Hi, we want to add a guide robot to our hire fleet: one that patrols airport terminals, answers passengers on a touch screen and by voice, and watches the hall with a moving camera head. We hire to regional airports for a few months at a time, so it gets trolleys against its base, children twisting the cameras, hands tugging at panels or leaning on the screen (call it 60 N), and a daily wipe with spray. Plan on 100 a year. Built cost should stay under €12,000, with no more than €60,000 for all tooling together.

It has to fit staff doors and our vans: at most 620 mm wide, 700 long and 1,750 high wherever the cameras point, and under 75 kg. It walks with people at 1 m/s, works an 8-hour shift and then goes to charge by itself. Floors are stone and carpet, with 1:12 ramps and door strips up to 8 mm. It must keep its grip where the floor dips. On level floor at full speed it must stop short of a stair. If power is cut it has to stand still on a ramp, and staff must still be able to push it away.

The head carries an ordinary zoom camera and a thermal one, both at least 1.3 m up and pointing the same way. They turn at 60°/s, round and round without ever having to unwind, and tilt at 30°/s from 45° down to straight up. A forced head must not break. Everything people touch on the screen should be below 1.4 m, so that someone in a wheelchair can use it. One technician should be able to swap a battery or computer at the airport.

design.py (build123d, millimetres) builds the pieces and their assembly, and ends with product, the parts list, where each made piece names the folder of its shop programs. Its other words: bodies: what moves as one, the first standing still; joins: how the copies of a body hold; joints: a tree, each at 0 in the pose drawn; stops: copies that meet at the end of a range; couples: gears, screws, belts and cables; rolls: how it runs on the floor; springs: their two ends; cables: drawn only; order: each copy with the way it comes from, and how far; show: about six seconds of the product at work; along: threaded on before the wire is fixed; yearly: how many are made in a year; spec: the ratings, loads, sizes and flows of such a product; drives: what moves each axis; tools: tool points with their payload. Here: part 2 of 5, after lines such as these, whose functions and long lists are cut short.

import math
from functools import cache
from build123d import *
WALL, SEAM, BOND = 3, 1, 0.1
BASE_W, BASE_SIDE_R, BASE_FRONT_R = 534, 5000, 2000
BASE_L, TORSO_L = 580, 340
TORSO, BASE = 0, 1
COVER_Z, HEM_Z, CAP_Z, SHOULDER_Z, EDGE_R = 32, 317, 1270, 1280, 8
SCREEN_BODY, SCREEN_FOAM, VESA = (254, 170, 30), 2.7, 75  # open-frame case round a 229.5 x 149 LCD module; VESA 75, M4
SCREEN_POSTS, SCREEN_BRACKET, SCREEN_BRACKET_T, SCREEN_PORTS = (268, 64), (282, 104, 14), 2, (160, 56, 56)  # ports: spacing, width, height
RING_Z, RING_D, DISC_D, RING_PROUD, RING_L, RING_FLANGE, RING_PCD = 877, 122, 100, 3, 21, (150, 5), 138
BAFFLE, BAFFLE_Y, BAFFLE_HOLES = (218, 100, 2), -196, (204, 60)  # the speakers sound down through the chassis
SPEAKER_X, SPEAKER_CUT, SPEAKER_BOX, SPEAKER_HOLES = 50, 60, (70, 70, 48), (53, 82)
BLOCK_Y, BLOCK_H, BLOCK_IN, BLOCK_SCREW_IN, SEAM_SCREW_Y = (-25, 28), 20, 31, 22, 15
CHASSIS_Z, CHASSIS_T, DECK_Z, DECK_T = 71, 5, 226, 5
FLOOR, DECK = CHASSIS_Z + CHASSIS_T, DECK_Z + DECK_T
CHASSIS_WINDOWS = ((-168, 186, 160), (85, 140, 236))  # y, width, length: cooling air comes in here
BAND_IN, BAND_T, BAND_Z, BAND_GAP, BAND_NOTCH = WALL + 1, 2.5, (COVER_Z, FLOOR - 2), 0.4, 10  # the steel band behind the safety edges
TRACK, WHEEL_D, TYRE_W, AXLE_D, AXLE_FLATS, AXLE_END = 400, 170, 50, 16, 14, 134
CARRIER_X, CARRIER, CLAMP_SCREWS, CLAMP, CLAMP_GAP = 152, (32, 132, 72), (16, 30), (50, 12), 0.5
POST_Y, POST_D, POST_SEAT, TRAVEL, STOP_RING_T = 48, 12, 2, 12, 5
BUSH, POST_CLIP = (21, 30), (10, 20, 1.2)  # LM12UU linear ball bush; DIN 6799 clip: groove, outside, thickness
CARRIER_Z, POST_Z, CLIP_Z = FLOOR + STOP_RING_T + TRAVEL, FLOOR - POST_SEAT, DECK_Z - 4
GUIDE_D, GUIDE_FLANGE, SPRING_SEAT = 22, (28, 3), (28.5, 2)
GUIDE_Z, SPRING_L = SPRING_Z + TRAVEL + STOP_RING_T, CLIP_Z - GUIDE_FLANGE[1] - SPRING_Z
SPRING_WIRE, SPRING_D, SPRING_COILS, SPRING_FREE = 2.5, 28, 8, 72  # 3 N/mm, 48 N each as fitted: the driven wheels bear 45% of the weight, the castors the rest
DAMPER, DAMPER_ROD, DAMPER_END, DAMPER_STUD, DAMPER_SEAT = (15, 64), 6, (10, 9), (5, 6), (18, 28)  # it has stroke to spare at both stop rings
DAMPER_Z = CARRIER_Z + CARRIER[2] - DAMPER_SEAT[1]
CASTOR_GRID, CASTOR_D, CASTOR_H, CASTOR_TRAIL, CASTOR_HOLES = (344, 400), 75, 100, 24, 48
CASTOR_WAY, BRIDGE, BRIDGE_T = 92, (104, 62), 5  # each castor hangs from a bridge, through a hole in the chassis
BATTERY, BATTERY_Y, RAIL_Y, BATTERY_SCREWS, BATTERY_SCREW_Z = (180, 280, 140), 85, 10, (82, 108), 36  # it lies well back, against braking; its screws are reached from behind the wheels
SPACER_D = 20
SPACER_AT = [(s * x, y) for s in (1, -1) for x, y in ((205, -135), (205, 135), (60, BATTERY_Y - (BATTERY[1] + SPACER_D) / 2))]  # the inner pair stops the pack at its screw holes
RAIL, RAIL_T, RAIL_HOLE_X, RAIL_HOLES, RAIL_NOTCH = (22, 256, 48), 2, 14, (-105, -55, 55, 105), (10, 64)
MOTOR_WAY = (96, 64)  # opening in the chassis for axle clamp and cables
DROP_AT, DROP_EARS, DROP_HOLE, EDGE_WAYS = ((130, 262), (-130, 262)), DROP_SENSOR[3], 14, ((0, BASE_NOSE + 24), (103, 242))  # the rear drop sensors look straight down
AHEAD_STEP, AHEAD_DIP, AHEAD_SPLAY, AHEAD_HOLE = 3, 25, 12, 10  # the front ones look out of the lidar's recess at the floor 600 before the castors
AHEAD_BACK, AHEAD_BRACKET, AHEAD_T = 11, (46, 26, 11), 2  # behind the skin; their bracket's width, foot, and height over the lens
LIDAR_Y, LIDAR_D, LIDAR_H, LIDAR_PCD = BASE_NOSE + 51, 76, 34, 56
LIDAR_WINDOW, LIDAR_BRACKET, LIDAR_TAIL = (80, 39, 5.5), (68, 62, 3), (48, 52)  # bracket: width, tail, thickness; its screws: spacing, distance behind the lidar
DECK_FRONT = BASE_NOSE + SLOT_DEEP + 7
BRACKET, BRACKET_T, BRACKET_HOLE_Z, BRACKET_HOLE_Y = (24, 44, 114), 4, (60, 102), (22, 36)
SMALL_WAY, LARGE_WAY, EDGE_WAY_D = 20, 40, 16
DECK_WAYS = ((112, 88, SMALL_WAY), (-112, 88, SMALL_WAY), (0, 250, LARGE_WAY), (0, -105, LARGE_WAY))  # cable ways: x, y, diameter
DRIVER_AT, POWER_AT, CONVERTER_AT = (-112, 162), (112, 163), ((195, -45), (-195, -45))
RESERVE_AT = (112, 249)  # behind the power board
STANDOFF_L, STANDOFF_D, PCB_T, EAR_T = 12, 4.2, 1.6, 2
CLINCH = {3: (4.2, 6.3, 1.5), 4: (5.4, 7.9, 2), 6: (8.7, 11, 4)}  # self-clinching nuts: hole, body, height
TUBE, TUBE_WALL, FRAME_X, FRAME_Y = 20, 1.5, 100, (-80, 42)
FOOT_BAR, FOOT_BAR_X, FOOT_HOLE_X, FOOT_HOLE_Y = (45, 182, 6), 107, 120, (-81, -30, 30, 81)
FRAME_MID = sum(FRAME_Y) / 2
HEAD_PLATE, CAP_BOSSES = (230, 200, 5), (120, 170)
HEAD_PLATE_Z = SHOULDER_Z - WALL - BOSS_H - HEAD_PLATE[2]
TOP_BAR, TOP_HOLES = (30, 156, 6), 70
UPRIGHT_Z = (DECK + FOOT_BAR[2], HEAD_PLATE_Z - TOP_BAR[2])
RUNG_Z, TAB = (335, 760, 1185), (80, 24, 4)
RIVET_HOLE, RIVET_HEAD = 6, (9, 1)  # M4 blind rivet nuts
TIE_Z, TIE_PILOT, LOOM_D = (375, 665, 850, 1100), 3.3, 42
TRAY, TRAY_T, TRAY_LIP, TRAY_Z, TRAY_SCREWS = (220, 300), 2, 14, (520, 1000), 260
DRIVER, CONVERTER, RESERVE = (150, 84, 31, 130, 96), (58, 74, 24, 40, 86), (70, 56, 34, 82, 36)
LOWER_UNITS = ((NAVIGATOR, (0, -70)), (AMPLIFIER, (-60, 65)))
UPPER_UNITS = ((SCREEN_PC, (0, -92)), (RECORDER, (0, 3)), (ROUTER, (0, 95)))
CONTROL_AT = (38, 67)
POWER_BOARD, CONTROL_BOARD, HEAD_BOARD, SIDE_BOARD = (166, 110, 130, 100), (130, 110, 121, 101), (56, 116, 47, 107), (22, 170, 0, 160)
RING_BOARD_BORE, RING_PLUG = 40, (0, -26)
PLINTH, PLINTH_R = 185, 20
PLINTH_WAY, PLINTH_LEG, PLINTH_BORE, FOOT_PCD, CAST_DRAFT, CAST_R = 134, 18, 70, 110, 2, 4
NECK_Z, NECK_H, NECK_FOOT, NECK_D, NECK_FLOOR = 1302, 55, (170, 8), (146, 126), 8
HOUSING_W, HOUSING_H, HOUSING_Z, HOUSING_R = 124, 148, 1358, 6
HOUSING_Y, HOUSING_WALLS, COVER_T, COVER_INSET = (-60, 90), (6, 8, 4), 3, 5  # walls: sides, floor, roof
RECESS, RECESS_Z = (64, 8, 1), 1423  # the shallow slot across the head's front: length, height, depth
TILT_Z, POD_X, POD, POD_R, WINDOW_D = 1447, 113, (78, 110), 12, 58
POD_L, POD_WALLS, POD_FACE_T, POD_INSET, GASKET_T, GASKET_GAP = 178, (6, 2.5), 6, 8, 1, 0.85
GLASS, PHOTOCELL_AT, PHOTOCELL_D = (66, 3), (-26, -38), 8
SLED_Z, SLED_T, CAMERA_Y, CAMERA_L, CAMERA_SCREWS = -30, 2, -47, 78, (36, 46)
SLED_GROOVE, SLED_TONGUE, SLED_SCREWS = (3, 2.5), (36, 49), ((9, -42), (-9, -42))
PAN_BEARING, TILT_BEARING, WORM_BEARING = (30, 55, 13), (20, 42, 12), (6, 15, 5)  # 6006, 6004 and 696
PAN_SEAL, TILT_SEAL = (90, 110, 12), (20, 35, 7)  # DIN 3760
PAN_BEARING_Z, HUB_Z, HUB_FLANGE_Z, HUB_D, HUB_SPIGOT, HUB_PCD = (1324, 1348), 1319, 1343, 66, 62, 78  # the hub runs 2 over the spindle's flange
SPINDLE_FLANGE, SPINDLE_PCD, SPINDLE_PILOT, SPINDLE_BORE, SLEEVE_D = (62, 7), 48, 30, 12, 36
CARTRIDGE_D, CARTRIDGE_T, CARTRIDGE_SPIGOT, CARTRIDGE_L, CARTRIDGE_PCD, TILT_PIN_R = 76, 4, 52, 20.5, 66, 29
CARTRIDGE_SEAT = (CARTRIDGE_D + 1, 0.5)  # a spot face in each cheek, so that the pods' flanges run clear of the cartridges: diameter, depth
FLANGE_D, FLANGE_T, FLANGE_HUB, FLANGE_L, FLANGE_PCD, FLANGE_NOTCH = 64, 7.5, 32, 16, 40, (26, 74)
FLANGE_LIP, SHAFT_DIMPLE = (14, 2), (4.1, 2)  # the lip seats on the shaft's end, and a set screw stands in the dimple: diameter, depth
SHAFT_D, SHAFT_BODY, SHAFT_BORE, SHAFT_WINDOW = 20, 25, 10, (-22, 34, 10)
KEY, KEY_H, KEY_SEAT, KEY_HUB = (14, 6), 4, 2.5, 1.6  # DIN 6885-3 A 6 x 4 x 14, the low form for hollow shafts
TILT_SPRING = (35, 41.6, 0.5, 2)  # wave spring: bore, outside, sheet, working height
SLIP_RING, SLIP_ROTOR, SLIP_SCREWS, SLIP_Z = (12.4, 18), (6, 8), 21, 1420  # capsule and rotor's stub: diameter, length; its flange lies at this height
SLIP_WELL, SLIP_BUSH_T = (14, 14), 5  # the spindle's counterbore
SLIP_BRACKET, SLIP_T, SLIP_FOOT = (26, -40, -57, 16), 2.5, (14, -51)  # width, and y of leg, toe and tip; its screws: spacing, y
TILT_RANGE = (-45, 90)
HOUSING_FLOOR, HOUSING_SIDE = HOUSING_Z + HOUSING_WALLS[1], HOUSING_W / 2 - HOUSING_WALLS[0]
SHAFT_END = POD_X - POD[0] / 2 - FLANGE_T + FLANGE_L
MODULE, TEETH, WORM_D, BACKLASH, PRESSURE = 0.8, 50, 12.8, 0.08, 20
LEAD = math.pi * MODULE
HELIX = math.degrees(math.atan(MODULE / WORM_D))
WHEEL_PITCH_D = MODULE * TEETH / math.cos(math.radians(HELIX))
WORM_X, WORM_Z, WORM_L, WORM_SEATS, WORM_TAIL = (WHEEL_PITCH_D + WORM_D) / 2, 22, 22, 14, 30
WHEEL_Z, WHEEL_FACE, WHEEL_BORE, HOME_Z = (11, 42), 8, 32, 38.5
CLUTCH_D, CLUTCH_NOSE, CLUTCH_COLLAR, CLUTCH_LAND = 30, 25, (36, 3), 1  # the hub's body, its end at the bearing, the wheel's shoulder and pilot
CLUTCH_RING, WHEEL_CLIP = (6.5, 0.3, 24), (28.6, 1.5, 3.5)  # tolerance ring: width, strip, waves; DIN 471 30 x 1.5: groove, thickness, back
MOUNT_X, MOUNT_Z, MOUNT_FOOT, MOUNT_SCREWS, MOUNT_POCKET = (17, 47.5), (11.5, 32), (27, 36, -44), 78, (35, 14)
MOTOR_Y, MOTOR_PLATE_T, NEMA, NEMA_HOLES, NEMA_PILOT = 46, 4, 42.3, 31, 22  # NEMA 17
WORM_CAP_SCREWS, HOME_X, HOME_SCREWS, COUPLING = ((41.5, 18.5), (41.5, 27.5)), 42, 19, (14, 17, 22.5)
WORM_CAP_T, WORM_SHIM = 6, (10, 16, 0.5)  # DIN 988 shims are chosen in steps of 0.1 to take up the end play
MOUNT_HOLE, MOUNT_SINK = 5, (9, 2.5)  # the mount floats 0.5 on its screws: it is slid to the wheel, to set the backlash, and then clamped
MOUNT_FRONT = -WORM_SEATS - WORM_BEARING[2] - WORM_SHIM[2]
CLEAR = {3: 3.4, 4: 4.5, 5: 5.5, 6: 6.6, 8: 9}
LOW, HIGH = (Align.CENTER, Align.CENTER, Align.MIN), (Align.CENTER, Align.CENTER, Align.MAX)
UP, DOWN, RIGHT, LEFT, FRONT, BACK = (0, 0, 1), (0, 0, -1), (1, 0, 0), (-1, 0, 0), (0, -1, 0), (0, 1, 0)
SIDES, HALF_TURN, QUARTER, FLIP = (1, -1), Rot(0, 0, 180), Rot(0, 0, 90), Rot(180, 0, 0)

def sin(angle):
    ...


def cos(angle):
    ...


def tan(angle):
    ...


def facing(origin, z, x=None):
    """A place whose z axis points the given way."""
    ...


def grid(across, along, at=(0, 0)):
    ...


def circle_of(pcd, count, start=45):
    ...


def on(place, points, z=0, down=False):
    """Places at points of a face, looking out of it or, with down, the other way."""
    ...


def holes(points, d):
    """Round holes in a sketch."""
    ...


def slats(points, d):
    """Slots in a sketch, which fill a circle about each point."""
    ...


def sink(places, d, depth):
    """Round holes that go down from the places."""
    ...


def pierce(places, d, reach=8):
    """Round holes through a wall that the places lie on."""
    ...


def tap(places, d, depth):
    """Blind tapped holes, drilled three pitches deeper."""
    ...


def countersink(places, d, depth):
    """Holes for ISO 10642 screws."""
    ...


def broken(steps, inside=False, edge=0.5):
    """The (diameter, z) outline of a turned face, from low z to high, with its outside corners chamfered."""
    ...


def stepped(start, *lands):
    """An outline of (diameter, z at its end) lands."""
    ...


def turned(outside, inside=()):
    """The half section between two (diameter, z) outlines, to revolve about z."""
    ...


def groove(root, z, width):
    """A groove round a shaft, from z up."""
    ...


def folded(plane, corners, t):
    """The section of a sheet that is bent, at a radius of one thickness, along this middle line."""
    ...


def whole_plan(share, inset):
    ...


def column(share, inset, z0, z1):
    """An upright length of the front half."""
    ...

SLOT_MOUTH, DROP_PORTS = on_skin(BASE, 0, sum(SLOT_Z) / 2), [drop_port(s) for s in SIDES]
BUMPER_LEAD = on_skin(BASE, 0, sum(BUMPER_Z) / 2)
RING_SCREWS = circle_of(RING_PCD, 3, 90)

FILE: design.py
@cache
def make_screen_bracket():  # a channel across the monitor's back, which presses it against its gasket
    (length, width, lip), t = SCREEN_BRACKET, SCREEN_BRACKET_T
    with BuildPart() as part:
        extrude(folded(Plane.YZ, [(-width / 2, lip), (-width / 2, t / 2), (width / 2, t / 2), (width / 2, lip)], t), length / 2, both=True)
        with BuildSketch():
            with Locations(*grid(SCREEN_PORTS[0], 0)):
                RectangleRounded(*SCREEN_PORTS[1:], 8)
        extrude(amount=t, mode=Mode.SUBTRACT)
        pierce(on(Pos(), grid(VESA, VESA)), CLEAR[4])
        pierce(on(Pos(), grid(*SCREEN_POSTS)), CLEAR[4] + 0.5)
    return part.part


# ---------------------------------------------------------------- Base

CASTOR_AT = grid(*CASTOR_GRID)
CASTOR_SCREWS = [p for at in CASTOR_AT for p in grid(CASTOR_HOLES, CASTOR_HOLES, at)]
POST_AT, DAMPER_AT = grid(2 * CARRIER_X, 2 * POST_Y), grid(2 * CARRIER_X, 0)
# Of a wheel's two posts one stands in a round seat, which places it, and one in a long seat, which aims it
ROUND_SEATS, LONG_SEATS, LONG_SEAT = POST_AT[::3], POST_AT[1:3], POST_D + 2
RAIL_SCREWS = [(s * (BATTERY[0] / 2 + RAIL_HOLE_X), RAIL_Y + s * y) for s in SIDES for y in RAIL_HOLES]
DROP_SCREWS = [p for at in DROP_AT for p in grid(DROP_EARS, 0, at)]
BRACKET_AT = grid(BASE_W - 2 * BLOCK_SCREW_IN, 0, (0, BLOCK_Y[1]))
BRACKET_SCREWS = [(x, y + dy) for x, y in BRACKET_AT for dy in BRACKET_HOLE_Y]
FOOT_SCREWS = [(s * FOOT_HOLE_X, FRAME_MID + y) for s in SIDES for y in FOOT_HOLE_Y]
BAFFLE_SCREWS, SPEAKER_AT = grid(*BAFFLE_HOLES, (0, BAFFLE_Y)), grid(2 * SPEAKER_X, 0)
SPEAKER_SCREWS = [p for at in SPEAKER_AT for p in grid(*SPEAKER_HOLES, at)]
AHEAD_EYES = [port * Pos(0, 0, -AHEAD_BACK) for port in DROP_PORTS]
AHEAD_H = AHEAD_EYES[0].position.Z - DECK
AHEAD_EYE = facing((0, -AHEAD_H * tan(AHEAD_DIP), AHEAD_H), (0, -cos(AHEAD_DIP), -sin(AHEAD_DIP)), RIGHT)  # on its bracket
AHEAD_SEATS, AHEAD_FOOT = [eye * AHEAD_EYE.inverse() for eye in AHEAD_EYES], grid(AHEAD_BRACKET[0] - 16, 0, (0, AHEAD_BRACKET[1] - 8))
SENSOR_BRACKET_SCREWS = grid(LIDAR_TAIL[0], 0, (0, LIDAR_Y + LIDAR_TAIL[1])) + [(at.position.X, at.position.Y) for seat in AHEAD_SEATS for at in on(seat, AHEAD_FOOT)]
LIDAR_SCREWS = on(Pos(), circle_of(LIDAR_PCD, 4), down=True)
DECK_UNIT_SCREWS = grid(*DRIVER[3:], DRIVER_AT) + grid(*RESERVE[3:], RESERVE_AT) + [p for at in CONVERTER_AT for p in grid(*CONVERTER[3:], at)]
POWER_POSTS = grid(*POWER_BOARD[2:], POWER_AT)


@cache
def make_chassis_plate():
    with BuildPart() as part:
        with BuildSketch() as outline:
            add(whole_plan(BASE, BAND_IN + BAND_T))
            with Locations(*grid(TRACK, 0)):
                RectangleRounded(TYRE_W + 10, WHEEL_D + 14, 10, mode=Mode.SUBTRACT)
            with Locations(*grid(2 * CARRIER_X, 0)):
                RectangleRounded(*MOTOR_WAY, 6, mode=Mode.SUBTRACT)
            fillet([v for v in outline.vertices() if abs(abs(v.X) - (TRACK - TYRE_W - 10) / 2) < 0.1 and abs(v.Y) < POST_Y], 4)
            for y, width, length in CHASSIS_WINDOWS:
                with Locations((0, y)):
                    RectangleRounded(width, length, 20, mode=Mode.SUBTRACT)
            holes(CASTOR_AT, CASTOR_WAY)
            holes(EDGE_WAYS, EDGE_WAY_D)
            holes(POST_AT, CLEAR[6])
            holes(SPACER_AT, CLEAR[8])
            holes(DROP_AT, DROP_HOLE)
            holes(RAIL_SCREWS + BRACKET_SCREWS + BAFFLE_SCREWS, 4)
            holes(DROP_SCREWS, 3)
        extrude(amount=CHASSIS_T)
        sink(on(Pos(), ROUND_SEATS, CHASSIS_T), POST_D, POST_SEAT)
        with BuildSketch(Plane.XY.offset(CHASSIS_T)):
            with Locations(*LONG_SEATS):
                SlotOverall(LONG_SEAT, POST_D, rotation=90)
        extrude(amount=-POST_SEAT, mode=Mode.SUBTRACT)
    return part.part


@cache
def make_bumper_band():  # two of them ring the chassis, 1 behind the covers' hems, and take what presses the safety edges
    with BuildPart() as part:
        add(column(BASE, BAND_IN, *BAND_Z))
        add(column(BASE, BAND_IN + BAND_T, *BAND_Z), mode=Mode.SUBTRACT)
        split(bisect_by=Plane.XZ.offset(BAND_GAP / 2), keep=Keep.TOP)
        with BuildSketch(Plane(BUMPER_LEAD)):
            with Locations((0, -BAND_NOTCH)):
                SlotCenterToCenter(2 * BAND_NOTCH, BAND_NOTCH, rotation=90)  # passes the edge's lead
        extrude(amount=-2 * (BAND_IN + BAND_T), mode=Mode.SUBTRACT)
    return part.part


@cache
def make_castor_bridge():  # the castor's plate lies under z = 0
    t, foot = BRIDGE_T, FLOOR - CASTOR_H
    leg = (BRIDGE[0] - t) / 2
    with BuildPart() as part:
        extrude(folded(Plane.XZ, [(-leg, foot), (-leg, t / 2), (leg, t / 2), (leg, foot)], t), BRIDGE[1] / 2, both=True)
        pierce(on(Pos(), grid(CASTOR_HOLES, CASTOR_HOLES)), 6)
    return part.part


@cache
def make_deck():
    with BuildPart() as part:
        with BuildSketch() as outline:
            add(whole_plan(BASE, WALL + 1.5))
            with Locations((0, DECK_FRONT)):
                Rectangle(BASE_W, BASE_L, align=(Align.CENTER, Align.MAX), mode=Mode.SUBTRACT)
            fillet(outline.vertices().group_by(Axis.Y)[0], 20)
            with Locations((0, FRAME_MID + 25)):
                RectangleRounded(120, 130, 20, mode=Mode.SUBTRACT)  # air rises into the torso
            for x, y, d in DECK_WAYS:
                holes([(x, y)], d)
            holes(POST_AT, CLEAR[6])
            holes(SPACER_AT, CLEAR[8])
            holes(DAMPER_AT, CLEAR[4] + 0.5)
            holes(FOOT_SCREWS, CLINCH[6][0])
            holes(SENSOR_BRACKET_SCREWS + BRACKET_SCREWS + DECK_UNIT_SCREWS, 4)
            holes(POWER_POSTS, STANDOFF_D)
        extrude(amount=DECK_T)
    return part.part


SPACER_OUT = broken(stepped(0, (SPACER_D, DECK_Z - FLOOR)))
POST_OUT = broken(stepped(0, (POST_D, DECK_Z - POST_Z)))
POST_GROOVE = (POST_CLIP[0], CLIP_Z - POST_Z, POST_CLIP[2] + 0.05)
GUIDE_OUT = broken(stepped(GUIDE_Z - CLIP_Z, (GUIDE_D, -GUIDE_FLANGE[1]), (GUIDE_FLANGE[0], 0)))
GUIDE_BORE = POST_D + 0.1
SPACER_THREAD, POST_THREAD = (8, 18), (6, 15)


@cache
def make_deck_spacer():
    with BuildPart() as part:
        revolve(turned(SPACER_OUT), Axis.Z)
        tap([Pos(0, 0, DECK_Z - FLOOR), FLIP], *SPACER_THREAD)
    return part.part


@cache
def make_guide_post():  # a length of linear shaft, 12 h6, 60 HRC
    with BuildPart() as part:
        revolve(turned(POST_OUT), Axis.Z)
        groove(*POST_GROOVE)
        tap([Pos(0, 0, DECK_Z - POST_Z), FLIP], *POST_THREAD)
    return part.part


@cache
def make_spring_guide():  # under the post's clip it holds the spring down, so that the deck comes on and off unloaded
    with BuildPart() as part:
        revolve(turned(GUIDE_OUT), Axis.Z)
        sink([Pos()], GUIDE_BORE, CLIP_Z - GUIDE_Z)
    return part.part


@cache
def make_stop_ring():  # rubber, stretched onto the post
    with BuildPart() as part:
        with BuildSketch():
            Circle(GUIDE_D / 2 - 0.5)
            Circle(POST_D / 2 - 0.1, mode=Mode.SUBTRACT)
        extrude(amount=STOP_RING_T)
    return part.part


@cache
def make_suspension_spring():
    with BuildPart() as part:
        Cylinder(SPRING_D / 2, SPRING_L, align=LOW)
        Cylinder(SPRING_D / 2 - SPRING_WIRE, SPRING_L, align=LOW, mode=Mode.SUBTRACT)
    return part.part


CLAMP_THREAD, DAMPER_THREAD = (6, 16), (DAMPER_STUD[0], DAMPER_STUD[1] + 2)
CAP_TOP = (WHEEL_D - AXLE_FLATS) / 2 - CARRIER_Z
JAW_Z, AXLE_SEAT = CAP_TOP + CLAMP_GAP, (AXLE_D + 0.05, AXLE_FLATS - CLAMP_GAP)


@cache
def make_wheel_carrier():  # the axle lies in a groove that is cut with the bush seats, in one set-up
    with BuildPart() as part:
        Box(*CARRIER, align=LOW)
        Box(CARRIER[0], CLAMP[0], -JAW_Z, align=HIGH)
        with Locations((0, 0, JAW_Z)):
            Box(CARRIER[0], *AXLE_SEAT, align=LOW, mode=Mode.SUBTRACT)
        seats = on(Pos(), grid(0, 2 * POST_Y), CARRIER[2])
        sink(seats, *SPRING_SEAT)
        sink(seats, BUSH[0], CARRIER[2])
        chamfer([e for e in part.edges().filter_by(GeomType.CIRCLE) if abs(2 * e.radius - BUSH[0]) < 0.1], 0.3)
        tap(on(Pos(), grid(*CLAMP_SCREWS), JAW_Z, True), *CLAMP_THREAD)
        sink([Pos(0, 0, CARRIER[2])], *DAMPER_SEAT)
        tap([Pos(0, 0, DAMPER_Z - CARRIER_Z)], *DAMPER_THREAD)
    return part.part


@cache
def make_axle_cap():  # it bears on the axle's lower flat and stops short of the carrier
    with BuildPart() as part:
        with BuildSketch():
            RectangleRounded(CARRIER[0], CLAMP[0], 4)
            holes(grid(*CLAMP_SCREWS), CLEAR[6])
        extrude(amount=CLAMP[1])
    return part.part


@cache
def make_battery_rail():  # its slots let it be set against the pack; the same piece serves both sides
    t = RAIL_T
    with BuildPart() as part:
        extrude(folded(Plane.XZ, [(t / 2, RAIL[2]), (t / 2, t / 2), (RAIL[0], t / 2)], t), RAIL[1] / 2, both=True)
        with BuildSketch():
            with Locations(*[(RAIL_HOLE_X, y) for y in RAIL_HOLES]):
                SlotOverall(CLEAR[4] + 2, CLEAR[4])
            with Locations((RAIL[0], 0)):
                RectangleRounded(2 * RAIL_NOTCH[0], RAIL_NOTCH[1], 4)  # clears the wheel's cables
        extrude(amount=t, mode=Mode.SUBTRACT)
        pierce(on(Plane.YZ.location, [(s * y, BATTERY_SCREW_Z) for s in SIDES for y in BATTERY_SCREWS]), CLEAR[6] + 0.4)
    return part.part


@cache
def make_cover_bracket():
    t = BRACKET_T
    with BuildPart() as part:
        extrude(folded(Plane.YZ, [(t / 2, BRACKET[2]), (t / 2, t / 2), (BRACKET[1], t / 2)], t), BRACKET[0] / 2, both=True)
        with BuildSketch(Plane.XZ):
            with Locations(*[(0, z) for z in BRACKET_HOLE_Z]):
                SlotOverall(8, CLEAR[4] + 0.5)
        extrude(amount=-t, mode=Mode.SUBTRACT)
        pierce(on(Pos(), [(0, y) for y in BRACKET_HOLE_Y]), CLEAR[4] + 0.5)
    return part.part


@cache
def make_lidar_bracket():  # reaches from the deck into the recess
    width, tail, t = LIDAR_BRACKET
    with BuildPart() as part:
        with BuildSketch() as outline:
            Circle(width / 2)
            Rectangle(width, tail, align=(Align.CENTER, Align.MIN))
            fillet(outline.vertices().group_by(Axis.Y)[-1], 2 * t)
            holes(grid(LIDAR_TAIL[0], 0, (0, LIDAR_TAIL[1])), CLEAR[4])
        extrude(amount=t)
        countersink(LIDAR_SCREWS, 3, t)
    return part.part


@cache
def make_drop_sensor_bracket():
    (width, foot, crest), t = AHEAD_BRACKET, AHEAD_T
    top = (AHEAD_EYE * Pos(0, crest, t / 2)).position
    with BuildPart() as part:
        extrude(folded(Plane.YZ, [(top.Y, top.Z), (top.Y + (top.Z - t / 2) * tan(AHEAD_DIP), t / 2), (foot, t / 2)], t), width / 2, both=True)
        pierce([AHEAD_EYE], DROP_HOLE, t)
        pierce(on(AHEAD_EYE, grid(DROP_EARS, 0)), 3, t)
        pierce(on(Pos(), AHEAD_FOOT), CLEAR[4], t)
    return part.part


@cache
def make_speaker_baffle():  # lies over the chassis' front window
    with BuildPart() as part:
        with BuildSketch():
            RectangleRounded(*BAFFLE[:2], 6)
            slats(SPEAKER_AT, SPEAKER_CUT)
            holes(SPEAKER_SCREWS, CLINCH[3][0])
            holes(grid(*BAFFLE_HOLES), CLEAR[4])
        extrude(amount=BAFFLE[2])
    return part.part


# ---------------------------------------------------------------- Frame

UPRIGHT_L = UPRIGHT_Z[1] - UPRIGHT_Z[0]
SIDE_RUNG_L, CROSS_RUNG_L = FRAME_Y[1] - FRAME_Y[0] - TUBE, 2 * FRAME_X - TUBE
TRAY_SCREW_Z = [z for middle in TRAY_Z for _, z in grid(0, TRAY_SCREWS, (0, middle))]
TOP_SCREWS, NECK_SCREWS = grid(2 * FRAME_X, TOP_HOLES, (0, FRAME_MID)), circle_of(FOOT_PCD, 4)


def in_wall(heights, way=RIGHT):
    """Places on an upright's wall, at these heights over the floor."""
    return [facing(Vector(way) * TUBE / 2 + Vector(0, 0, z - UPRIGHT_Z[0]), way) for z in heights]


def tube(length, nuts=(), ties=()):
    with BuildPart() as part:
        with BuildSketch():
            RectangleRounded(TUBE, TUBE, TUBE_WALL + 1)
            RectangleRounded(TUBE - 2 * TUBE_WALL, TUBE - 2 * TUBE_WALL, 1, mode=Mode.SUBTRACT)
        extrude(amount=length)
        if nuts:
            sink(in_wall(nuts), RIVET_HOLE, TUBE / 2)
        if ties:
            sink(in_wall(ties, FRONT), TIE_PILOT, TUBE)
    return part.part


@cache
def make_front_upright():
    return tube(UPRIGHT_L)


@cache
def make_rear_upright():
    return tube(UPRIGHT_L, TRAY_SCREW_Z, TIE_Z)


@cache
def make_side_rung():
    return tube(SIDE_RUNG_L)


@cache
def make_cross_rung():
    return tube(CROSS_RUNG_L)


@cache
def make_foot_bar():
    with BuildPart() as part:
        with BuildSketch():
            RectangleRounded(FOOT_BAR[0] + 1, FOOT_BAR[1], 4)
            holes([(FOOT_HOLE_X - FOOT_BAR_X, y) for y in FOOT_HOLE_Y], CLEAR[6] + 0.4)
            holes(grid(0, FRAME_Y[1] - FRAME_Y[0], (FRAME_X - FOOT_BAR_X, 0)), 8)  # vents the uprights
        extrude(amount=FOOT_BAR[2])
    return part.part


@cache
def make_top_bar():
    with BuildPart() as part:
        with BuildSketch():
            RectangleRounded(*TOP_BAR[:2], 4)
            holes(grid(0, TOP_HOLES), 6)
        extrude(amount=TOP_BAR[2])
    return part.part


@cache
def make_shell_tab():  # its slot lies on the origin
    with BuildPart() as part:
        with BuildSketch():
            with Locations((10 - TAB[0] / 2, 0)):
                RectangleRounded(*TAB[:2], 3)
            SlotOverall(9, CLEAR[4] + 1, mode=Mode.SUBTRACT)
        extrude(amount=TAB[2])
    return part.part


def unit_screws(units):
    return [p for unit, at in units for p in grid(*unit[3:], at)]


CONTROL_POSTS = grid(*CONTROL_BOARD[2:], CONTROL_AT)


def tray(units, posts=()):
    t, half = TRAY_T, TRAY[1] / 2
    with BuildPart() as part:
        extrude(folded(Plane.YZ, [(-half, TRAY_LIP), (-half, t / 2), (half, t / 2), (half, TRAY_LIP)], t), TRAY[0] / 2, both=True)
        with BuildSketch():
            for unit, at in units:
                with Locations(at):
                    RectangleRounded(unit[0] - 30, unit[1] - 26, 8)
        extrude(amount=t, mode=Mode.SUBTRACT)
        pierce(on(Pos(), grid(2 * FRAME_X, TRAY_SCREWS)), CLEAR[4] + 1)
        pierce(on(Pos(), unit_screws(units)), CLINCH[4][0])
        if posts:
            pierce(on(Pos(), posts), STANDOFF_D)
    return part.part


@cache
def make_lower_tray():
    return tray(LOWER_UNITS, CONTROL_POSTS)


@cache
def make_upper_tray():
    return tray(UPPER_UNITS)


@cache
def make_head_plate():
    with BuildPart() as part:
        with BuildSketch():
            RectangleRounded(*HEAD_PLATE[:2], 60)
            with Locations(*grid(0, HEAD_PLATE[1] - 36)):
                SlotOverall(84, 18, mode=Mode.SUBTRACT)
            holes([(0, 0)], LARGE_WAY)
            holes(NECK_SCREWS + TOP_SCREWS, CLEAR[6])
            holes(grid(*CAP_BOSSES), CLEAR[4] + 1)
        extrude(amount=HEAD_PLATE[2])
    return part.part


# ---------------------------------------------------------------- Head

PLINTH_Z = HEAD_PLATE_Z + HEAD_PLATE[2]
PLINTH_T, PLINTH_H, PLINTH_EDGE = NECK_Z - SHOULDER_Z - 1, NECK_Z - PLINTH_Z, 2
PLINTH_RIM, PLINTH_ROOF = 4, 9  # hollow from below


def plinth_casting(stock):
    """With so much stock on its top, its sides and the feet of its legs."""
    hem, roof = PLINTH_H - PLINTH_T, PLINTH_H - PLINTH_ROOF
    with BuildPart() as part:
        with BuildSketch(Plane.XY.offset(hem)):
            RectangleRounded(PLINTH + 2 * stock, PLINTH + 2 * stock, PLINTH_R + stock)
        extrude(amount=PLINTH_T + stock, taper=-CAST_DRAFT if stock else 0)
        with BuildSketch(Plane.XY.offset(hem)):
            RectangleRounded(PLINTH - 2 * PLINTH_RIM, PLINTH - 2 * PLINTH_RIM, PLINTH_R - PLINTH_RIM)
        extrude(amount=roof - hem, taper=CAST_DRAFT, mode=Mode.SUBTRACT)
        with BuildSketch(Plane.XY.offset(-stock)):
            with Locations(*NECK_SCREWS):
                Circle(PLINTH_LEG / 2 - stock * tan(CAST_DRAFT))
        extrude(amount=roof + stock, taper=-CAST_DRAFT)
        fillet(part.edges().filter_by_position(Axis.Z, roof - 0.1, roof + 0.1), CAST_R)
    return part.part


@cache
def make_plinth():  # its four legs stand on the head plate, through the shoulder cap
    with BuildPart() as part:
        add(plinth_casting(0))
        chamfer(part.faces().sort_by(Axis.Z)[-1].outer_wire().edges(), PLINTH_EDGE)
        sink([Pos(0, 0, PLINTH_H)], PLINTH_BORE, PLINTH_ROOF)
        sink(on(Pos(), NECK_SCREWS, PLINTH_H), CLEAR[6], PLINTH_H)
    return part.part


PAN_SEAL_Z = NECK_H - PAN_SEAL[2] - 1
NECK_FLARE = [(NECK_D[0], NECK_FOOT[1]), (NECK_D[1] + 4, NECK_H - 22), (NECK_D[1], NECK_H - 8), (NECK_D[1], NECK_H)]
NECK_WELL = (PAN_SEAL[0] + 10, PAN_SEAL[1] - 6)  # at its floor and under the seal
NECK_OUT = broken([(NECK_FOOT[0], 0), NECK_FOOT, *NECK_FLARE], edge=1)
NECK_IN = broken([*stepped(0, (SPINDLE_PILOT, NECK_FLOOR)), (NECK_WELL[0], NECK_FLOOR), (NECK_WELL[1], PAN_SEAL_Z), *stepped(PAN_SEAL_Z, (PAN_SEAL[1], NECK_H))], True)
NECK_THREAD, PIN_HOLE = (6, 12), 2.98  # a press fit for 3 mm dowel pins


@cache
def make_neck():
    with BuildPart() as part:
        revolve(turned(NECK_OUT, NECK_IN), Axis.Z)
        tap(on(Pos(), NECK_SCREWS, down=True), *NECK_THREAD)
        pierce(on(Pos(), circle_of(SPINDLE_PCD, 4)), CLEAR[5], NECK_FLOOR)
    return part.part


SPINDLE_Z = NECK_Z + NECK_FLOOR
SEAT_TOP = PAN_BEARING_Z[1] + PAN_BEARING[2]
NUT_Z, NUT = HOUSING_FLOOR + WHEEL_Z[1], (32, 6)
SPINDLE_L, SPINDLE_RELIEF = NUT_Z + NUT[1] + 1 - SPINDLE_Z, (SHAFT_D - 1.6, NUT_Z - 3 - SPINDLE_Z, 2)
SPINDLE_OUT = broken(stepped(-5, (SPINDLE_PILOT - 0.04, 0), SPINDLE_FLANGE, (SLEEVE_D, PAN_BEARING_Z[0] - SPINDLE_Z), (PAN_BEARING[0], SEAT_TOP - 1 - SPINDLE_Z), (SHAFT_D, SPINDLE_L)))
SPINDLE_IN = broken(stepped(-5, (SPINDLE_BORE, SPINDLE_L - SLIP_WELL[1]), (SLIP_WELL[0], SPINDLE_L)), True)
WHEEL_KEY_Z = WORM_Z + 1


def key_seat(place):
    """A closed keyway in a 20 mm shaft; the place lies on the shaft's skin, its x along the shaft."""
    with BuildSketch(Plane(place)) as slot:
        SlotOverall(KEY[0] + 0.2, KEY[1])
    extrude(slot.sketch, -KEY_SEAT, mode=Mode.SUBTRACT)


SPINDLE_KEY = facing((SHAFT_D / 2, 0, HOUSING_FLOOR + WHEEL_KEY_Z - SPINDLE_Z), RIGHT, UP)


@cache
def make_pan_spindle():  # M20 x 1 at its top
    with BuildPart() as part:
        revolve(turned(SPINDLE_OUT, SPINDLE_IN), Axis.Z)
        groove(*SPINDLE_RELIEF)
        pierce(on(Pos(), circle_of(SPINDLE_PCD, 4)), 5, SPINDLE_FLANGE[1])
        key_seat(SPINDLE_KEY)
    return part.part


HUB_L, HUB_FLANGE = HOUSING_FLOOR - 1 - HUB_Z, (HUB_FLANGE_Z - HUB_Z, HOUSING_Z - HUB_Z)
CIRCLIP = (58, 2)
HUB_GROOVE = (CIRCLIP[0], PAN_BEARING_Z[0] - HUB_Z - CIRCLIP[1] - 0.15, CIRCLIP[1] + 0.15)
HUB_OUT = broken(stepped(0, (HUB_D, HUB_FLANGE[0]), (PAN_SEAL[0], HUB_FLANGE[1]), (HUB_SPIGOT - 0.04, HUB_L)))
HUB_IN = broken(stepped(0, (PAN_BEARING[1], SEAT_TOP - HUB_Z), (PAN_BEARING[1] - 6, HUB_L)), True)


@cache
def make_pan_hub():
    with BuildPart() as part:
        revolve(turned(HUB_OUT, HUB_IN), Axis.Z)
        d, z, width = HUB_GROOVE
        with Locations((0, 0, z)):
            Cylinder(d / 2, width, align=LOW, mode=Mode.SUBTRACT)
        sink(on(Pos(), circle_of(HUB_PCD, 4), HUB_FLANGE[1]), CLEAR[5], HUB_FLANGE[1] - HUB_FLANGE[0])
    return part.part


SLIP_TOP, SLIP_FOOT_SCREWS = Pos(0, 0, SLIP_Z - HOUSING_FLOOR), on(Pos(), grid(SLIP_FOOT[0], 0, (0, SLIP_FOOT[1])), down=True)


@cache
def make_slip_ring_bracket():  # stands on the housing's floor, and holds the slip ring's capsule in the spindle's mouth
    (width, leg, toe, tip), t = SLIP_BRACKET, SLIP_T
    top = SLIP_TOP.position.Z - t / 2
    with BuildPart() as part:
        extrude(folded(Plane.YZ, [(toe, t / 2), (leg, t / 2), (leg, top), (tip, top)], t), width / 2, both=True)
        sink([SLIP_TOP], SLIP_RING[0] + 0.4, t)
        sink(on(SLIP_TOP, grid(0, SLIP_SCREWS)), 3, t)
        sink(SLIP_FOOT_SCREWS, 4, t)
    return part.part


@cache
def make_slip_ring_bush():  # rubber: it holds the rotor still in the spindle's bore, and spares its bearings any side load
    with BuildPart() as part:
        with BuildSketch():
            Circle(SPINDLE_BORE / 2 + 0.2)
            Circle(SLIP_ROTOR[0] / 2 - 0.2, mode=Mode.SUBTRACT)
        extrude(amount=SLIP_BUSH_T)
    return part.part


BEARING_GAP = PAN_BEARING_Z[1] - PAN_BEARING_Z[0] - PAN_BEARING[2]
INNER_SPACER = (SLEEVE_D, PAN_BEARING[0] + 0.1, BEARING_GAP)
OUTER_SPACER = (PAN_BEARING[1] - 0.1, PAN_BEARING[1] - 6, BEARING_GAP)
WHEEL_SLEEVE = (SLEEVE_D, SHAFT_D + 0.1, HOUSING_FLOOR + WHEEL_Z[0] - SEAT_TOP)


def sleeve_lines(outside, inside, length):
    return broken(stepped(0, (outside, length))), broken(stepped(0, (inside, length)), True)


def sleeve(*sizes):
    with BuildPart() as part:
        revolve(turned(*sleeve_lines(*sizes)), Axis.Z)
    return part.part


@cache
def make_inner_spacer():
    return sleeve(*INNER_SPACER)


@cache
def make_outer_spacer():
    return sleeve(*OUTER_SPACER)

@cache
def make_wheel_sleeve():
    return sleeve(*WHEEL_SLEEVE)


TEETH_Z = (WORM_Z - WHEEL_FACE / 2, WORM_Z + WHEEL_FACE / 2)
CLUTCH_OUT = broken(stepped(WHEEL_Z[0], (CLUTCH_NOSE, WHEEL_Z[0] + 1), (CLUTCH_D, TEETH_Z[0] - CLUTCH_COLLAR[1]), (CLUTCH_COLLAR[0], TEETH_Z[0]), (WHEEL_BORE - 0.04, TEETH_Z[0] + CLUTCH_LAND), (CLUTCH_D, WHEEL_Z[1])), edge=0.3)
CLUTCH_IN = broken(stepped(WHEEL_Z[0], (SHAFT_D + 0.02, WHEEL_Z[1])), True)
CLUTCH_GROOVE = (WHEEL_CLIP[0], TEETH_Z[1], WHEEL_CLIP[1] + 0.1)
HOME_PIN_SEAT, CLUTCH_WALL = facing((-CLUTCH_D / 2, 0, HOME_Z), LEFT), (CLUTCH_D - SHAFT_D) / 2


def keyway(z0, z1):
    with Locations((0, 0, z0)):
        Box(SHAFT_D / 2 + KEY_HUB, KEY[1], z1 - z0, align=(Align.MIN, Align.CENTER, Align.MIN), mode=Mode.SUBTRACT)


@cache
def make_clutch_hub():  # keyed to the shaft, it carries the home pin; a forced head slips the wheel on its tolerance ring, and is homed again
    with BuildPart() as part:
        revolve(turned(CLUTCH_OUT, CLUTCH_IN), Axis.Z)
        groove(*CLUTCH_GROOVE)
        keyway(*WHEEL_Z)
        pierce([HOME_PIN_SEAT], PIN_HOLE, CLUTCH_WALL + 1)
    return part.part


def wheel_section(z):
    """The teeth, so far from the wheel's middle: the gaps follow the worm's curve, and twist with its lead."""
    r, pressure, shift = WHEEL_PITCH_D / 2, math.radians(PRESSURE), z * z / WORM_TIP
    base, root, tip = r * math.cos(pressure), r - 1.25 * MODULE + shift, r + MODULE
    involute = lambda radius: math.tan(math.acos(base / radius)) - math.acos(base / radius)
    half = lambda radius: math.degrees((LEAD / 2 - BACKLASH) / (2 * r) + shift * math.tan(pressure) / r + involute(r) - involute(radius))
    polar = lambda radius, angle: (radius * cos(angle), radius * sin(angle))
    with BuildSketch(Plane.XY.offset(z)) as teeth:
        with BuildLine():
            for k in range(TEETH):
                a = 360 * k / TEETH + math.degrees(z * tan(HELIX) / r)
                rise, fall = [[polar(radius, a + s * half(radius)) for radius in (root, (root + tip) / 2, tip)] for s in (-1, 1)]
                ThreePointArc(*rise)
                Line(rise[-1], fall[-1])
                ThreePointArc(*fall[::-1])
                Line(fall[0], polar(root, a + 360 / TEETH - half(root)))
        make_face()
    return teeth.sketch


@cache
def make_worm_wheel():  # bought, hobbed to the worm's curve for contact along a line; the mesh is packed with adhesive gear grease
    with BuildPart() as part:
        loft([wheel_section(k * WHEEL_FACE / 2) for k in (-1, 0, 1)])
        pierce([Pos()], WHEEL_BORE)
        chamfer([e for e in part.edges(Select.LAST) if e.is_closed], 0.3)
    return part.part


WORM_ROOT, WORM_TIP, WORM_SHOULDER = WORM_D - 2.5 * MODULE, WORM_D + 2 * MODULE, 8.5
WORM_BLANK = [(WORM_ROOT - 0.4, -WORM_L / 2), (WORM_TIP, 3 - WORM_L / 2), (WORM_TIP, WORM_L / 2 - 3), (WORM_ROOT - 0.4, WORM_L / 2)]
WORM_JOURNAL = WORM_BEARING[0] - 0.02  # a slip fit, for retaining compound
WORM_OUT = broken(stepped(-WORM_SEATS - WORM_BEARING[2], (WORM_JOURNAL, -WORM_SEATS), (WORM_SHOULDER, -WORM_L / 2)) + WORM_BLANK + stepped(WORM_L / 2, (WORM_SHOULDER, WORM_SEATS), (WORM_JOURNAL, WORM_TAIL)), edge=0.3)
WORM_FLOOR = LEAD / 2 - 2.5 * MODULE * tan(PRESSURE)


@cache
def make_worm():  # one start, right hand, case-hardened and polished
    flare = WORM_FLOOR / 2 + 2.5 * MODULE * tan(PRESSURE)
    with BuildPart() as turn:
        with BuildLine() as path:
            Helix(LEAD, LEAD, WORM_D / 2)
        with BuildSketch(Plane.XZ):
            with BuildLine():
                Polyline((WORM_ROOT / 2, -WORM_FLOOR / 2), (WORM_ROOT / 2 + 2.5 * MODULE, -flare), (WORM_ROOT / 2 + 2.5 * MODULE, flare), (WORM_ROOT / 2, WORM_FLOOR / 2), close=True)
            make_face()
        sweep(path=path.line, is_frenet=True)
    with BuildPart() as part:
        revolve(turned(WORM_OUT), Axis.Z)
        for k in range(-5, 5):
            add(Pos(0, 0, k * LEAD) * turn.part, mode=Mode.SUBTRACT)
    return part.part


WORM_CAP_THREAD = (3, 7)
MOUNT_FOOT_SCREWS = grid(0, MOUNT_SCREWS, (sum(MOUNT_FOOT[:2]) / 2, 0))
HOME_SWITCH_SCREWS = grid(0, HOME_SCREWS, (HOME_X, 0))
MOTOR_FACE = facing((WORM_X, MOTOR_Y, WORM_Z), BACK, RIGHT)
MOUNT_NOSE = facing((0, MOUNT_FRONT, 0), FRONT, RIGHT)
PLATE_X, PLATE_Y, PLATE_TOP = 2 * WORM_X - MOUNT_X[1], MOTOR_Y - MOTOR_PLATE_T, WORM_Z + 21
MOUNT_BAYS = ((1 - WORM_SEATS, WORM_SEATS - 1), (WORM_SEATS + WORM_BEARING[2] + 2, PLATE_Y))


def mount_level(*boxes):
    """The plan of the worm mount at one height: its motor plate and these (x0, x1, y0, y1) areas, with round inside corners."""
    with BuildSketch() as level:
        for x0, x1, y0, y1 in ((PLATE_X, MOUNT_X[1], PLATE_Y, MOTOR_Y), *boxes):
            with Locations((x0, y0)):
                Rectangle(x1 - x0, y1 - y0, align=Align.MIN)
        inside = lambda v: sum(level.sketch.face().is_inside((v.X + i, v.Y + k, 0)) for i, k in grid(0.2, 0.2)) == 3
        fillet([v for v in level.vertices() if inside(v)], 3.5)
    return level.sketch


@cache
def mount_levels():
    """(plan, z0, z1) of the foot, the floor and the bearing cheeks."""
    foot, body = (*MOUNT_FOOT, PLATE_Y), (*MOUNT_X, MOUNT_FRONT, PLATE_Y)
    cheeks = [(MOUNT_POCKET[0], MOUNT_X[1], MOUNT_FRONT, PLATE_Y), (*MOUNT_X, MOUNT_FRONT, MOUNT_BAYS[0][0]), (*MOUNT_X, MOUNT_BAYS[0][1], MOUNT_BAYS[1][0])]
    return [(mount_level(foot), 0, MOUNT_Z[0]), (mount_level(foot, body), MOUNT_Z[0], MOUNT_POCKET[1]), (mount_level(*cheeks), MOUNT_POCKET[1], MOUNT_Z[1])]


@cache
def make_worm_mount():
    with BuildPart() as part:
        for level, z0, z1 in mount_levels():
            extrude(Pos(0, 0, z0) * level, z1 - z0, dir=UP)
        with Locations((PLATE_X, PLATE_Y, 0)):
            Box(MOUNT_X[1] - PLATE_X, MOTOR_PLATE_T, PLATE_TOP, align=Align.MIN)
        nose = on(MOUNT_NOSE, [(WORM_X, WORM_Z)])
        sink(nose, WORM_BEARING[1], WORM_SEATS + WORM_BEARING[2] - MOUNT_FRONT)
        sink(nose, WORM_SHIM[1] + 0.2, WORM_SHIM[2] + 0.3)
        sink(nose, WORM_BEARING[1] - 2.5, MOUNT_BAYS[1][0] - MOUNT_FRONT + 1)
        tap(on(MOUNT_NOSE, WORM_CAP_SCREWS), *WORM_CAP_THREAD)
        sink([MOTOR_FACE], NEMA_PILOT + 0.1, 2.5)
        sink([MOTOR_FACE], COUPLING[0] + 1.5, MOTOR_PLATE_T + 4)
        sink(on(MOTOR_FACE, grid(NEMA_HOLES, NEMA_HOLES)), CLEAR[3], MOTOR_PLATE_T)
        tap(on(Pos(), MOUNT_FOOT_SCREWS, down=True), 4, 9)
        tap(on(Pos(), HOME_SWITCH_SCREWS, MOUNT_Z[1]), 3, 6)
    return part.part


@cache
def make_worm_cap():  # takes the worm's thrust from the front bearing's outer ring
    with BuildPart() as part:
        with BuildSketch():
            with Locations((sum(MOUNT_X) / 2, WORM_Z + 1.5)):
                RectangleRounded(MOUNT_X[1] - MOUNT_X[0], 18, 2)
            holes(WORM_CAP_SCREWS, CLEAR[3])
        extrude(amount=WORM_CAP_T)
    return part.part


TILT_SEAT = HOUSING_SIDE - WHEEL_Z[0]
SHAFT_OUT = broken(stepped(-SHAFT_END, (SHAFT_D, TILT_SPRING[3] - TILT_SEAT), (SHAFT_BODY, HOUSING_SIDE - WHEEL_Z[1]), (SHAFT_D, SHAFT_END)))
SHAFT_IN = broken(stepped(-SHAFT_END, (SHAFT_BORE, SHAFT_END)), True)
SHAFT_KEYS = [facing((SHAFT_D / 2, 0, z), RIGHT, UP) for z in (HOUSING_SIDE - WHEEL_KEY_Z, SHAFT_END - FLANGE_L / 2 - 0.5, FLANGE_L / 2 + 0.5 - SHAFT_END)]
SHAFT_PORT = facing((SHAFT_BODY / 2, 0, SHAFT_WINDOW[0]), RIGHT, UP)
SHAFT_DIMPLES = [facing((0, s * SHAFT_D / 2, s * (SHAFT_END - FLANGE_L + FLANGE_T / 2)), (0, s, 0)) for s in SIDES]


@cache
def make_tilt_shaft():
    with BuildPart() as part:
        revolve(turned(SHAFT_OUT, SHAFT_IN), Axis.Z)
        for place in SHAFT_KEYS:
            key_seat(place)
        sink(SHAFT_DIMPLES, *SHAFT_DIMPLE)
        with BuildSketch(Plane(SHAFT_PORT)):
            SlotOverall(*SHAFT_WINDOW[1:])
        extrude(amount=-SHAFT_BODY / 2, mode=Mode.SUBTRACT)
    return part.part


@cache
def make_cable_bush():  # lines the tilt shaft's window
    length, width = SHAFT_WINDOW[1:]
    with BuildPart() as part:
        with BuildSketch():
            SlotOverall(length + 3, width + 3)
        extrude(amount=1.5)
        with BuildSketch():
            SlotOverall(length - 0.5, width - 0.5)
        extrude(amount=(SHAFT_BORE - SHAFT_BODY) / 2 + 1)
        with BuildSketch():
            SlotOverall(length - 2.5, width - 2.5)
        extrude(amount=SHAFT_BODY, both=True, mode=Mode.SUBTRACT)
    return part.part


CARTRIDGE_END = CARTRIDGE_T - CARTRIDGE_L
CARTRIDGE_OUT = broken(stepped(CARTRIDGE_END, (CARTRIDGE_SPIGOT - 0.04, 0), (CARTRIDGE_D, CARTRIDGE_T)))
CARTRIDGE_IN = broken(stepped(CARTRIDGE_END, (TILT_BEARING[1], CARTRIDGE_END + TILT_BEARING[2]), (TILT_SEAL[1] - 2, CARTRIDGE_T - TILT_SEAL[2] - 0.3), (TILT_SEAL[1], CARTRIDGE_T)), True)
TILT_PIN_AT = circle_of(2 * TILT_PIN_R, 1, 180 - sum(TILT_RANGE) / 2)


@cache
def make_bearing_cartridge():
    with BuildPart() as part:
        revolve(turned(CARTRIDGE_OUT, CARTRIDGE_IN), Axis.Z)
        countersink(on(Pos(), circle_of(CARTRIDGE_PCD, 4), CARTRIDGE_T), 3, CARTRIDGE_T)
        sink(on(Pos(), TILT_PIN_AT, CARTRIDGE_T), PIN_HOLE, CARTRIDGE_T)
    return part.part


FLANGE_END = FLANGE_L + FLANGE_LIP[1]
FLANGE_OUT = broken(stepped(0, (FLANGE_D, FLANGE_T), (FLANGE_HUB - 0.04, FLANGE_END)))
FLANGE_IN = broken(stepped(0, (SHAFT_D + 0.02, FLANGE_L), (FLANGE_LIP[0], FLANGE_END)), True)
FLANGE_GRUBS = [turn * facing((FLANGE_D / 2, 0, FLANGE_T / 2), RIGHT) for turn in (Pos(), QUARTER)]  # on the key, and into the dimple
FLANGE_DOWEL, GRUB_SINK = (-FLANGE_PCD / 2, 0), 9


@cache
def flange_outline():
    """The rim is cut back where the tilt's stop pin runs."""
    r, half = FLANGE_NOTCH
    with BuildSketch() as outline:
        Circle(FLANGE_D / 2)
        with BuildLine():
            ThreePointArc((-r * cos(half), r * sin(half)), (-r, 0), (-r * cos(half), -r * sin(half)))
            Polyline(*[(-k * cos(half), k * sin(half)) for k in (r, FLANGE_D)], (-FLANGE_D, 0), *[(-k * cos(half), -k * sin(half)) for k in (FLANGE_D, r)])
        make_face(mode=Mode.SUBTRACT)
        fillet([v for v in outline.vertices() if math.hypot(v.X, v.Y) < r + 0.1], 1.6)
    return outline.sketch


@cache
def make_pod_flange():
    with BuildPart() as part:
        revolve(turned(FLANGE_OUT, FLANGE_IN), Axis.Z)
        extrude(flange_outline(), FLANGE_END, dir=UP, mode=Mode.INTERSECT)
        keyway(0, FLANGE_END)
        countersink(on(Pos(), circle_of(FLANGE_PCD, 4), down=True), 4, FLANGE_T)
        pierce(on(Pos(), [FLANGE_DOWEL]), PIN_HOLE, FLANGE_T)
        pierce(FLANGE_GRUBS, 4, (FLANGE_D - SHAFT_D) / 2 + 1)
        pierce(FLANGE_GRUBS, CLEAR[4], GRUB_SINK)
    return part.part


COVER_SCREWS = grid(HOUSING_W - 2 * COVER_INSET, HOUSING_H - 2 * COVER_INSET, (0, HOUSING_H / 2))
HOUSING_ENDS = [facing((0, HOUSING_Y[0], 0), FRONT, RIGHT), facing((0, HOUSING_Y[1], 0), BACK, LEFT)]
HOUSING_CHEEKS = [facing((s * HOUSING_W / 2, 0, TILT_Z - HOUSING_Z), (s, 0, 0), BACK) for s in SIDES]
PAN_MOUNT_SCREWS = on(Pos(), MOUNT_FOOT_SCREWS, down=True)
TILT_MOUNT_SCREWS = on(HOUSING_CHEEKS[0], [(y, x) for x, y in MOUNT_FOOT_SCREWS])
END_THREAD = (3, 8)


def housing_room():
    """The hollow of the housing's extrusion, as (x, z, corner radius): a fillet in the upper corners takes the cover screws there."""
    x, z0, z1, c = HOUSING_SIDE, HOUSING_WALLS[1], HOUSING_H - HOUSING_WALLS[2], 4.5
    return [(x, z0, 0.8), (x, z1 - c, 1), (x - c, z1, 1), (c - x, z1, 1), (-x, z1 - c, 1), (-x, z0, 0.8)]


def rounded(corners):
    """A polygon of (x, y, radius) corners."""
    with BuildSketch() as shape:
        with BuildLine():
            Polyline(*[(x, y) for x, y, _ in corners], close=True)
        make_face()
        for x, y, r in corners:
            fillet(shape.vertices().sort_by_distance((x, y, 0))[0], r)
    return shape.sketch


@cache
def make_head_housing():
    with BuildPart() as part:
        with BuildSketch(Plane(HOUSING_ENDS[0])):
            with Locations((0, HOUSING_H / 2)):
                RectangleRounded(HOUSING_W, HOUSING_H, HOUSING_R)
            add(rounded(housing_room()), mode=Mode.SUBTRACT)
        extrude(amount=HOUSING_Y[0] - HOUSING_Y[1])
        tap([at for end in HOUSING_ENDS for at in on(end, COVER_SCREWS)], *END_THREAD)
        pierce([Pos()], HUB_SPIGOT, HOUSING_WALLS[1])
        pierce(on(Pos(), circle_of(HUB_PCD, 4)), 5, HOUSING_WALLS[1])
        pierce(HOUSING_CHEEKS, CARTRIDGE_SPIGOT, HOUSING_WALLS[0])
        sink(HOUSING_CHEEKS, *CARTRIDGE_SEAT)
        pierce([at for cheek in HOUSING_CHEEKS for at in on(cheek, circle_of(CARTRIDGE_PCD, 4))], 3, HOUSING_WALLS[0])
        sink(PAN_MOUNT_SCREWS + TILT_MOUNT_SCREWS + SLIP_FOOT_SCREWS, MOUNT_HOLE, HOUSING_WALLS[1])
        sink(PAN_MOUNT_SCREWS + TILT_MOUNT_SCREWS + SLIP_FOOT_SCREWS, *MOUNT_SINK)
    return part.part


@cache
def make_head_gasket():  # squeezed from 1 to 0.85
    with BuildPart() as part:
        with BuildSketch():
            with Locations((0, HOUSING_H / 2)):
                RectangleRounded(HOUSING_W, HOUSING_H, HOUSING_R)
            add(rounded(housing_room()), mode=Mode.SUBTRACT)
            holes(COVER_SCREWS, CLEAR[3])
        extrude(amount=GASKET_T)
    return part.part


HEAD_BOARD_AT = (-25, 77)
HEAD_POSTS = grid(*HEAD_BOARD[2:], (-HEAD_BOARD_AT[0], HEAD_BOARD_AT[1]))


def head_cover(posts=()):
    with BuildPart() as part:
        with BuildSketch():
            with Locations((0, HOUSING_H / 2)):
                RectangleRounded(HOUSING_W, HOUSING_H, HOUSING_R)
            if posts:
                holes(posts, STANDOFF_D)
        extrude(amount=COVER_T)
        countersink(on(Pos(), COVER_SCREWS, COVER_T), 3, COVER_T)
    return part.part


RECESS_AT = Pos(0, RECESS_Z - HOUSING_Z, COVER_T)


@cache
def make_front_head_cover():
    with BuildPart() as part:
        add(head_cover())
        with BuildSketch(Plane(RECESS_AT)):
            SlotOverall(*RECESS[:2])
        extrude(amount=-RECESS[2], mode=Mode.SUBTRACT)
    return part.part


@cache
def make_rear_head_cover():
    return head_cover(HEAD_POSTS)


POD_SCREWS = grid(POD[0] - 2 * POD_INSET, POD[1] - 2 * POD_INSET)
POD_ENDS = [facing((0, -POD_L / 2, 0), FRONT, RIGHT), facing((0, POD_L / 2, 0), BACK, LEFT)]
POD_CHEEK = facing((-POD[0] / 2, 0, 0), LEFT, BACK)
POD_ROOM = (POD_WALLS[0] - POD[0] / 2, POD[0] / 2 - POD_WALLS[1], POD[1] / 2 - POD_WALLS[1])


def pod_room(ribs=True):
    """The hollow of the pod's extrusion, as (x, z, corner radius): a block in each corner takes a screw, and two grooves take the sled."""
    (x0, x1, z), (deep, high), port, rib = POD_ROOM, SLED_GROOVE, 4.5, 2.5
    block_x, block_z, low = POD[0] / 2 - POD_INSET - port, POD[1] / 2 - POD_INSET - port, SLED_Z - SLED_T

    def side(wall):
        lip = -x0 - deep
        groove = [(wall, low - rib), (lip, low - rib), (lip, low), (-x0, low), (-x0, low + high), (lip, low + high), (lip, low + high + rib), (wall, low + high + rib)]
        corner = [(block_x, z, 1), (block_x, block_z, 4), (wall, block_z, 1)]
        return [(x, -h, r) for x, h, r in corner] + [(x, h, 0.5) for x, h in groove] * ribs + corner[::-1]

    return side(x1) + [(-x, h, r) for x, h, r in side(-x0)[::-1]]


@cache
def make_pod_body():
    with BuildPart() as part:
        with BuildSketch(Plane(POD_ENDS[0])):
            RectangleRounded(*POD, POD_R)
            add(rounded(pod_room()), mode=Mode.SUBTRACT)
        extrude(amount=-POD_L)
        tap([at for end in POD_ENDS for at in on(end, POD_SCREWS)], *END_THREAD)
        sink([POD_CHEEK], FLANGE_HUB, POD_WALLS[0])
        sink(on(POD_CHEEK, circle_of(FLANGE_PCD, 4)), 4, POD_WALLS[0])
        sink(on(POD_CHEEK, grid(FLANGE_PCD, 0)), 3.1, POD_WALLS[0])
    return part.part


POD_EDGE = 1.5


def pod_end(window=False, photocell=False):
    with BuildPart() as part:
        with BuildSketch():
            RectangleRounded(*POD, POD_R)
        extrude(amount=POD_FACE_T)
        chamfer(part.edges().group_by(Axis.Z)[-1], POD_EDGE)
        countersink(on(Pos(), POD_SCREWS, POD_FACE_T), 3, POD_FACE_T)
        if window:
            pierce([Pos()], WINDOW_D, POD_FACE_T)
            pierce([Pos()], GLASS[0] + 2, GLASS[1] + 0.6)
        else:
            countersink(on(Pos(), SLED_SCREWS, POD_FACE_T), 3, POD_FACE_T)
        if photocell:
            pierce([Pos(*PHOTOCELL_AT)], PHOTOCELL_D, POD_FACE_T)
    return part.part


@cache
def make_camera_pod_face():
    return pod_end(True, True)


@cache
def make_thermal_pod_face():
    return pod_end(True)


@cache
def make_pod_back():
    return pod_end()


@cache
def make_pod_gasket():  # squeezed from 1 to 0.85
    with BuildPart() as part:
        with BuildSketch():
            RectangleRounded(*POD, POD_R)
            add(rounded([(x, z, r) for x, z, r in pod_room(False) if x > 0] + [(-x, -z, r) for x, z, r in pod_room(False) if x > 0]), mode=Mode.SUBTRACT)
            holes(POD_SCREWS, CLEAR[3])
        extrude(amount=GASKET_T)
    return part.part


CAMERA_FEET = grid(*CAMERA_SCREWS, (0, CAMERA_Y))


SLED_BACK = POD_L / 2 + GASKET_GAP
SLED_NUTS = on(facing((0, SLED_BACK - SLED_T, 0), FRONT, RIGHT), SLED_SCREWS)


@cache
def make_camera_sled():  # slides into the pod's grooves from the front; the back is screwed to it once the camera is plugged in
    t, nose, heel = SLED_T, CAMERA_Y - CAMERA_L / 2 + 6, SLED_BACK - 8
    with BuildPart() as part:
        extrude(folded(Plane.YZ, [(heel - t, SLED_Z - t / 2), (SLED_BACK - t / 2, SLED_Z - t / 2), (SLED_BACK - t / 2, -SLED_TONGUE[1])], t), SLED_TONGUE[0] / 2, both=True)
        with BuildSketch(Plane.XY.offset(SLED_Z - t)):
            with Locations((0, (nose + heel) / 2)):
                RectangleRounded(-2 * POD_ROOM[0] - 1, heel - nose, 3)
            holes(CAMERA_FEET, CLEAR[3])
            with Locations((0, 25)):
                SlotOverall(78, 40, rotation=90, mode=Mode.SUBTRACT)
        extrude(amount=t)
        pierce(SLED_NUTS, CLINCH[3][0], 2 * t)
    return part.part


# ---------------------------------------------------------------- Circuit boards, bare


def board(width, height, across, up, hole=3.2):
    with BuildPart() as part:
        with BuildSketch():
            RectangleRounded(width, height, 2)
            holes(grid(across, up), hole)
        extrude(amount=PCB_T)
    return part.part


@cache
def make_power_board():
    return board(*POWER_BOARD)


@cache
def make_control_board():
    return board(*CONTROL_BOARD)


@cache
def make_head_board():
    return board(*HEAD_BOARD)


@cache
def make_side_light_board():
    return board(*SIDE_BOARD, 2.4)


@cache
def make_ring_light_board():
    with BuildPart() as part:
        with BuildSketch():
            Circle(RING_FLANGE[0] / 2)
            holes([(0, 0)], RING_BOARD_BORE)
            holes(RING_SCREWS, 3.2)
        extrude(amount=PCB_T)
    return part.part



CAP_HEAD, BUTTON_HEAD, HEX_KEY = {3: 5.5, 4: 7, 5: 8.5, 6: 10, 8: 13}, {4: (7.6, 2.2), 6: (10.5, 3.3)}, {3: 2.5, 4: 3, 5: 4, 6: 5, 8: 6}
PAN_HEAD, WAVE_WASHER = {2.2: (4.2, 1.8), 2.9: (5.5, 2.4), 4.2: (8, 3.5)}, (4.3, 9, 0.5)


def hex_socket(z, across, depth):
    with BuildSketch(Plane.XY.offset(z)) as socket:
        RegularPolygon(across / 2, 6, major_radius=False)
    extrude(socket.sketch, -depth, mode=Mode.SUBTRACT)


@cache
def make_cap_screw(d, length):
    with BuildPart() as part:
        revolve(turned([*stepped(-length, (d, 0), (CAP_HEAD[d], 0.9 * d)), (0.9 * CAP_HEAD[d], d)]), Axis.Z)
        hex_socket(d, HEX_KEY[d], 0.55 * d)
    return part.part


@cache
def make_button_screw(d, length):
    head, high = BUTTON_HEAD[d]
    with BuildPart() as part:
        revolve(turned([*stepped(-length, (d, 0), (head, 0.2 * high)), (0.8 * head, 0.7 * high), (0.5 * head, high)]), Axis.Z)
        hex_socket(high, 0.65 * d, 0.7 * high)
    return part.part
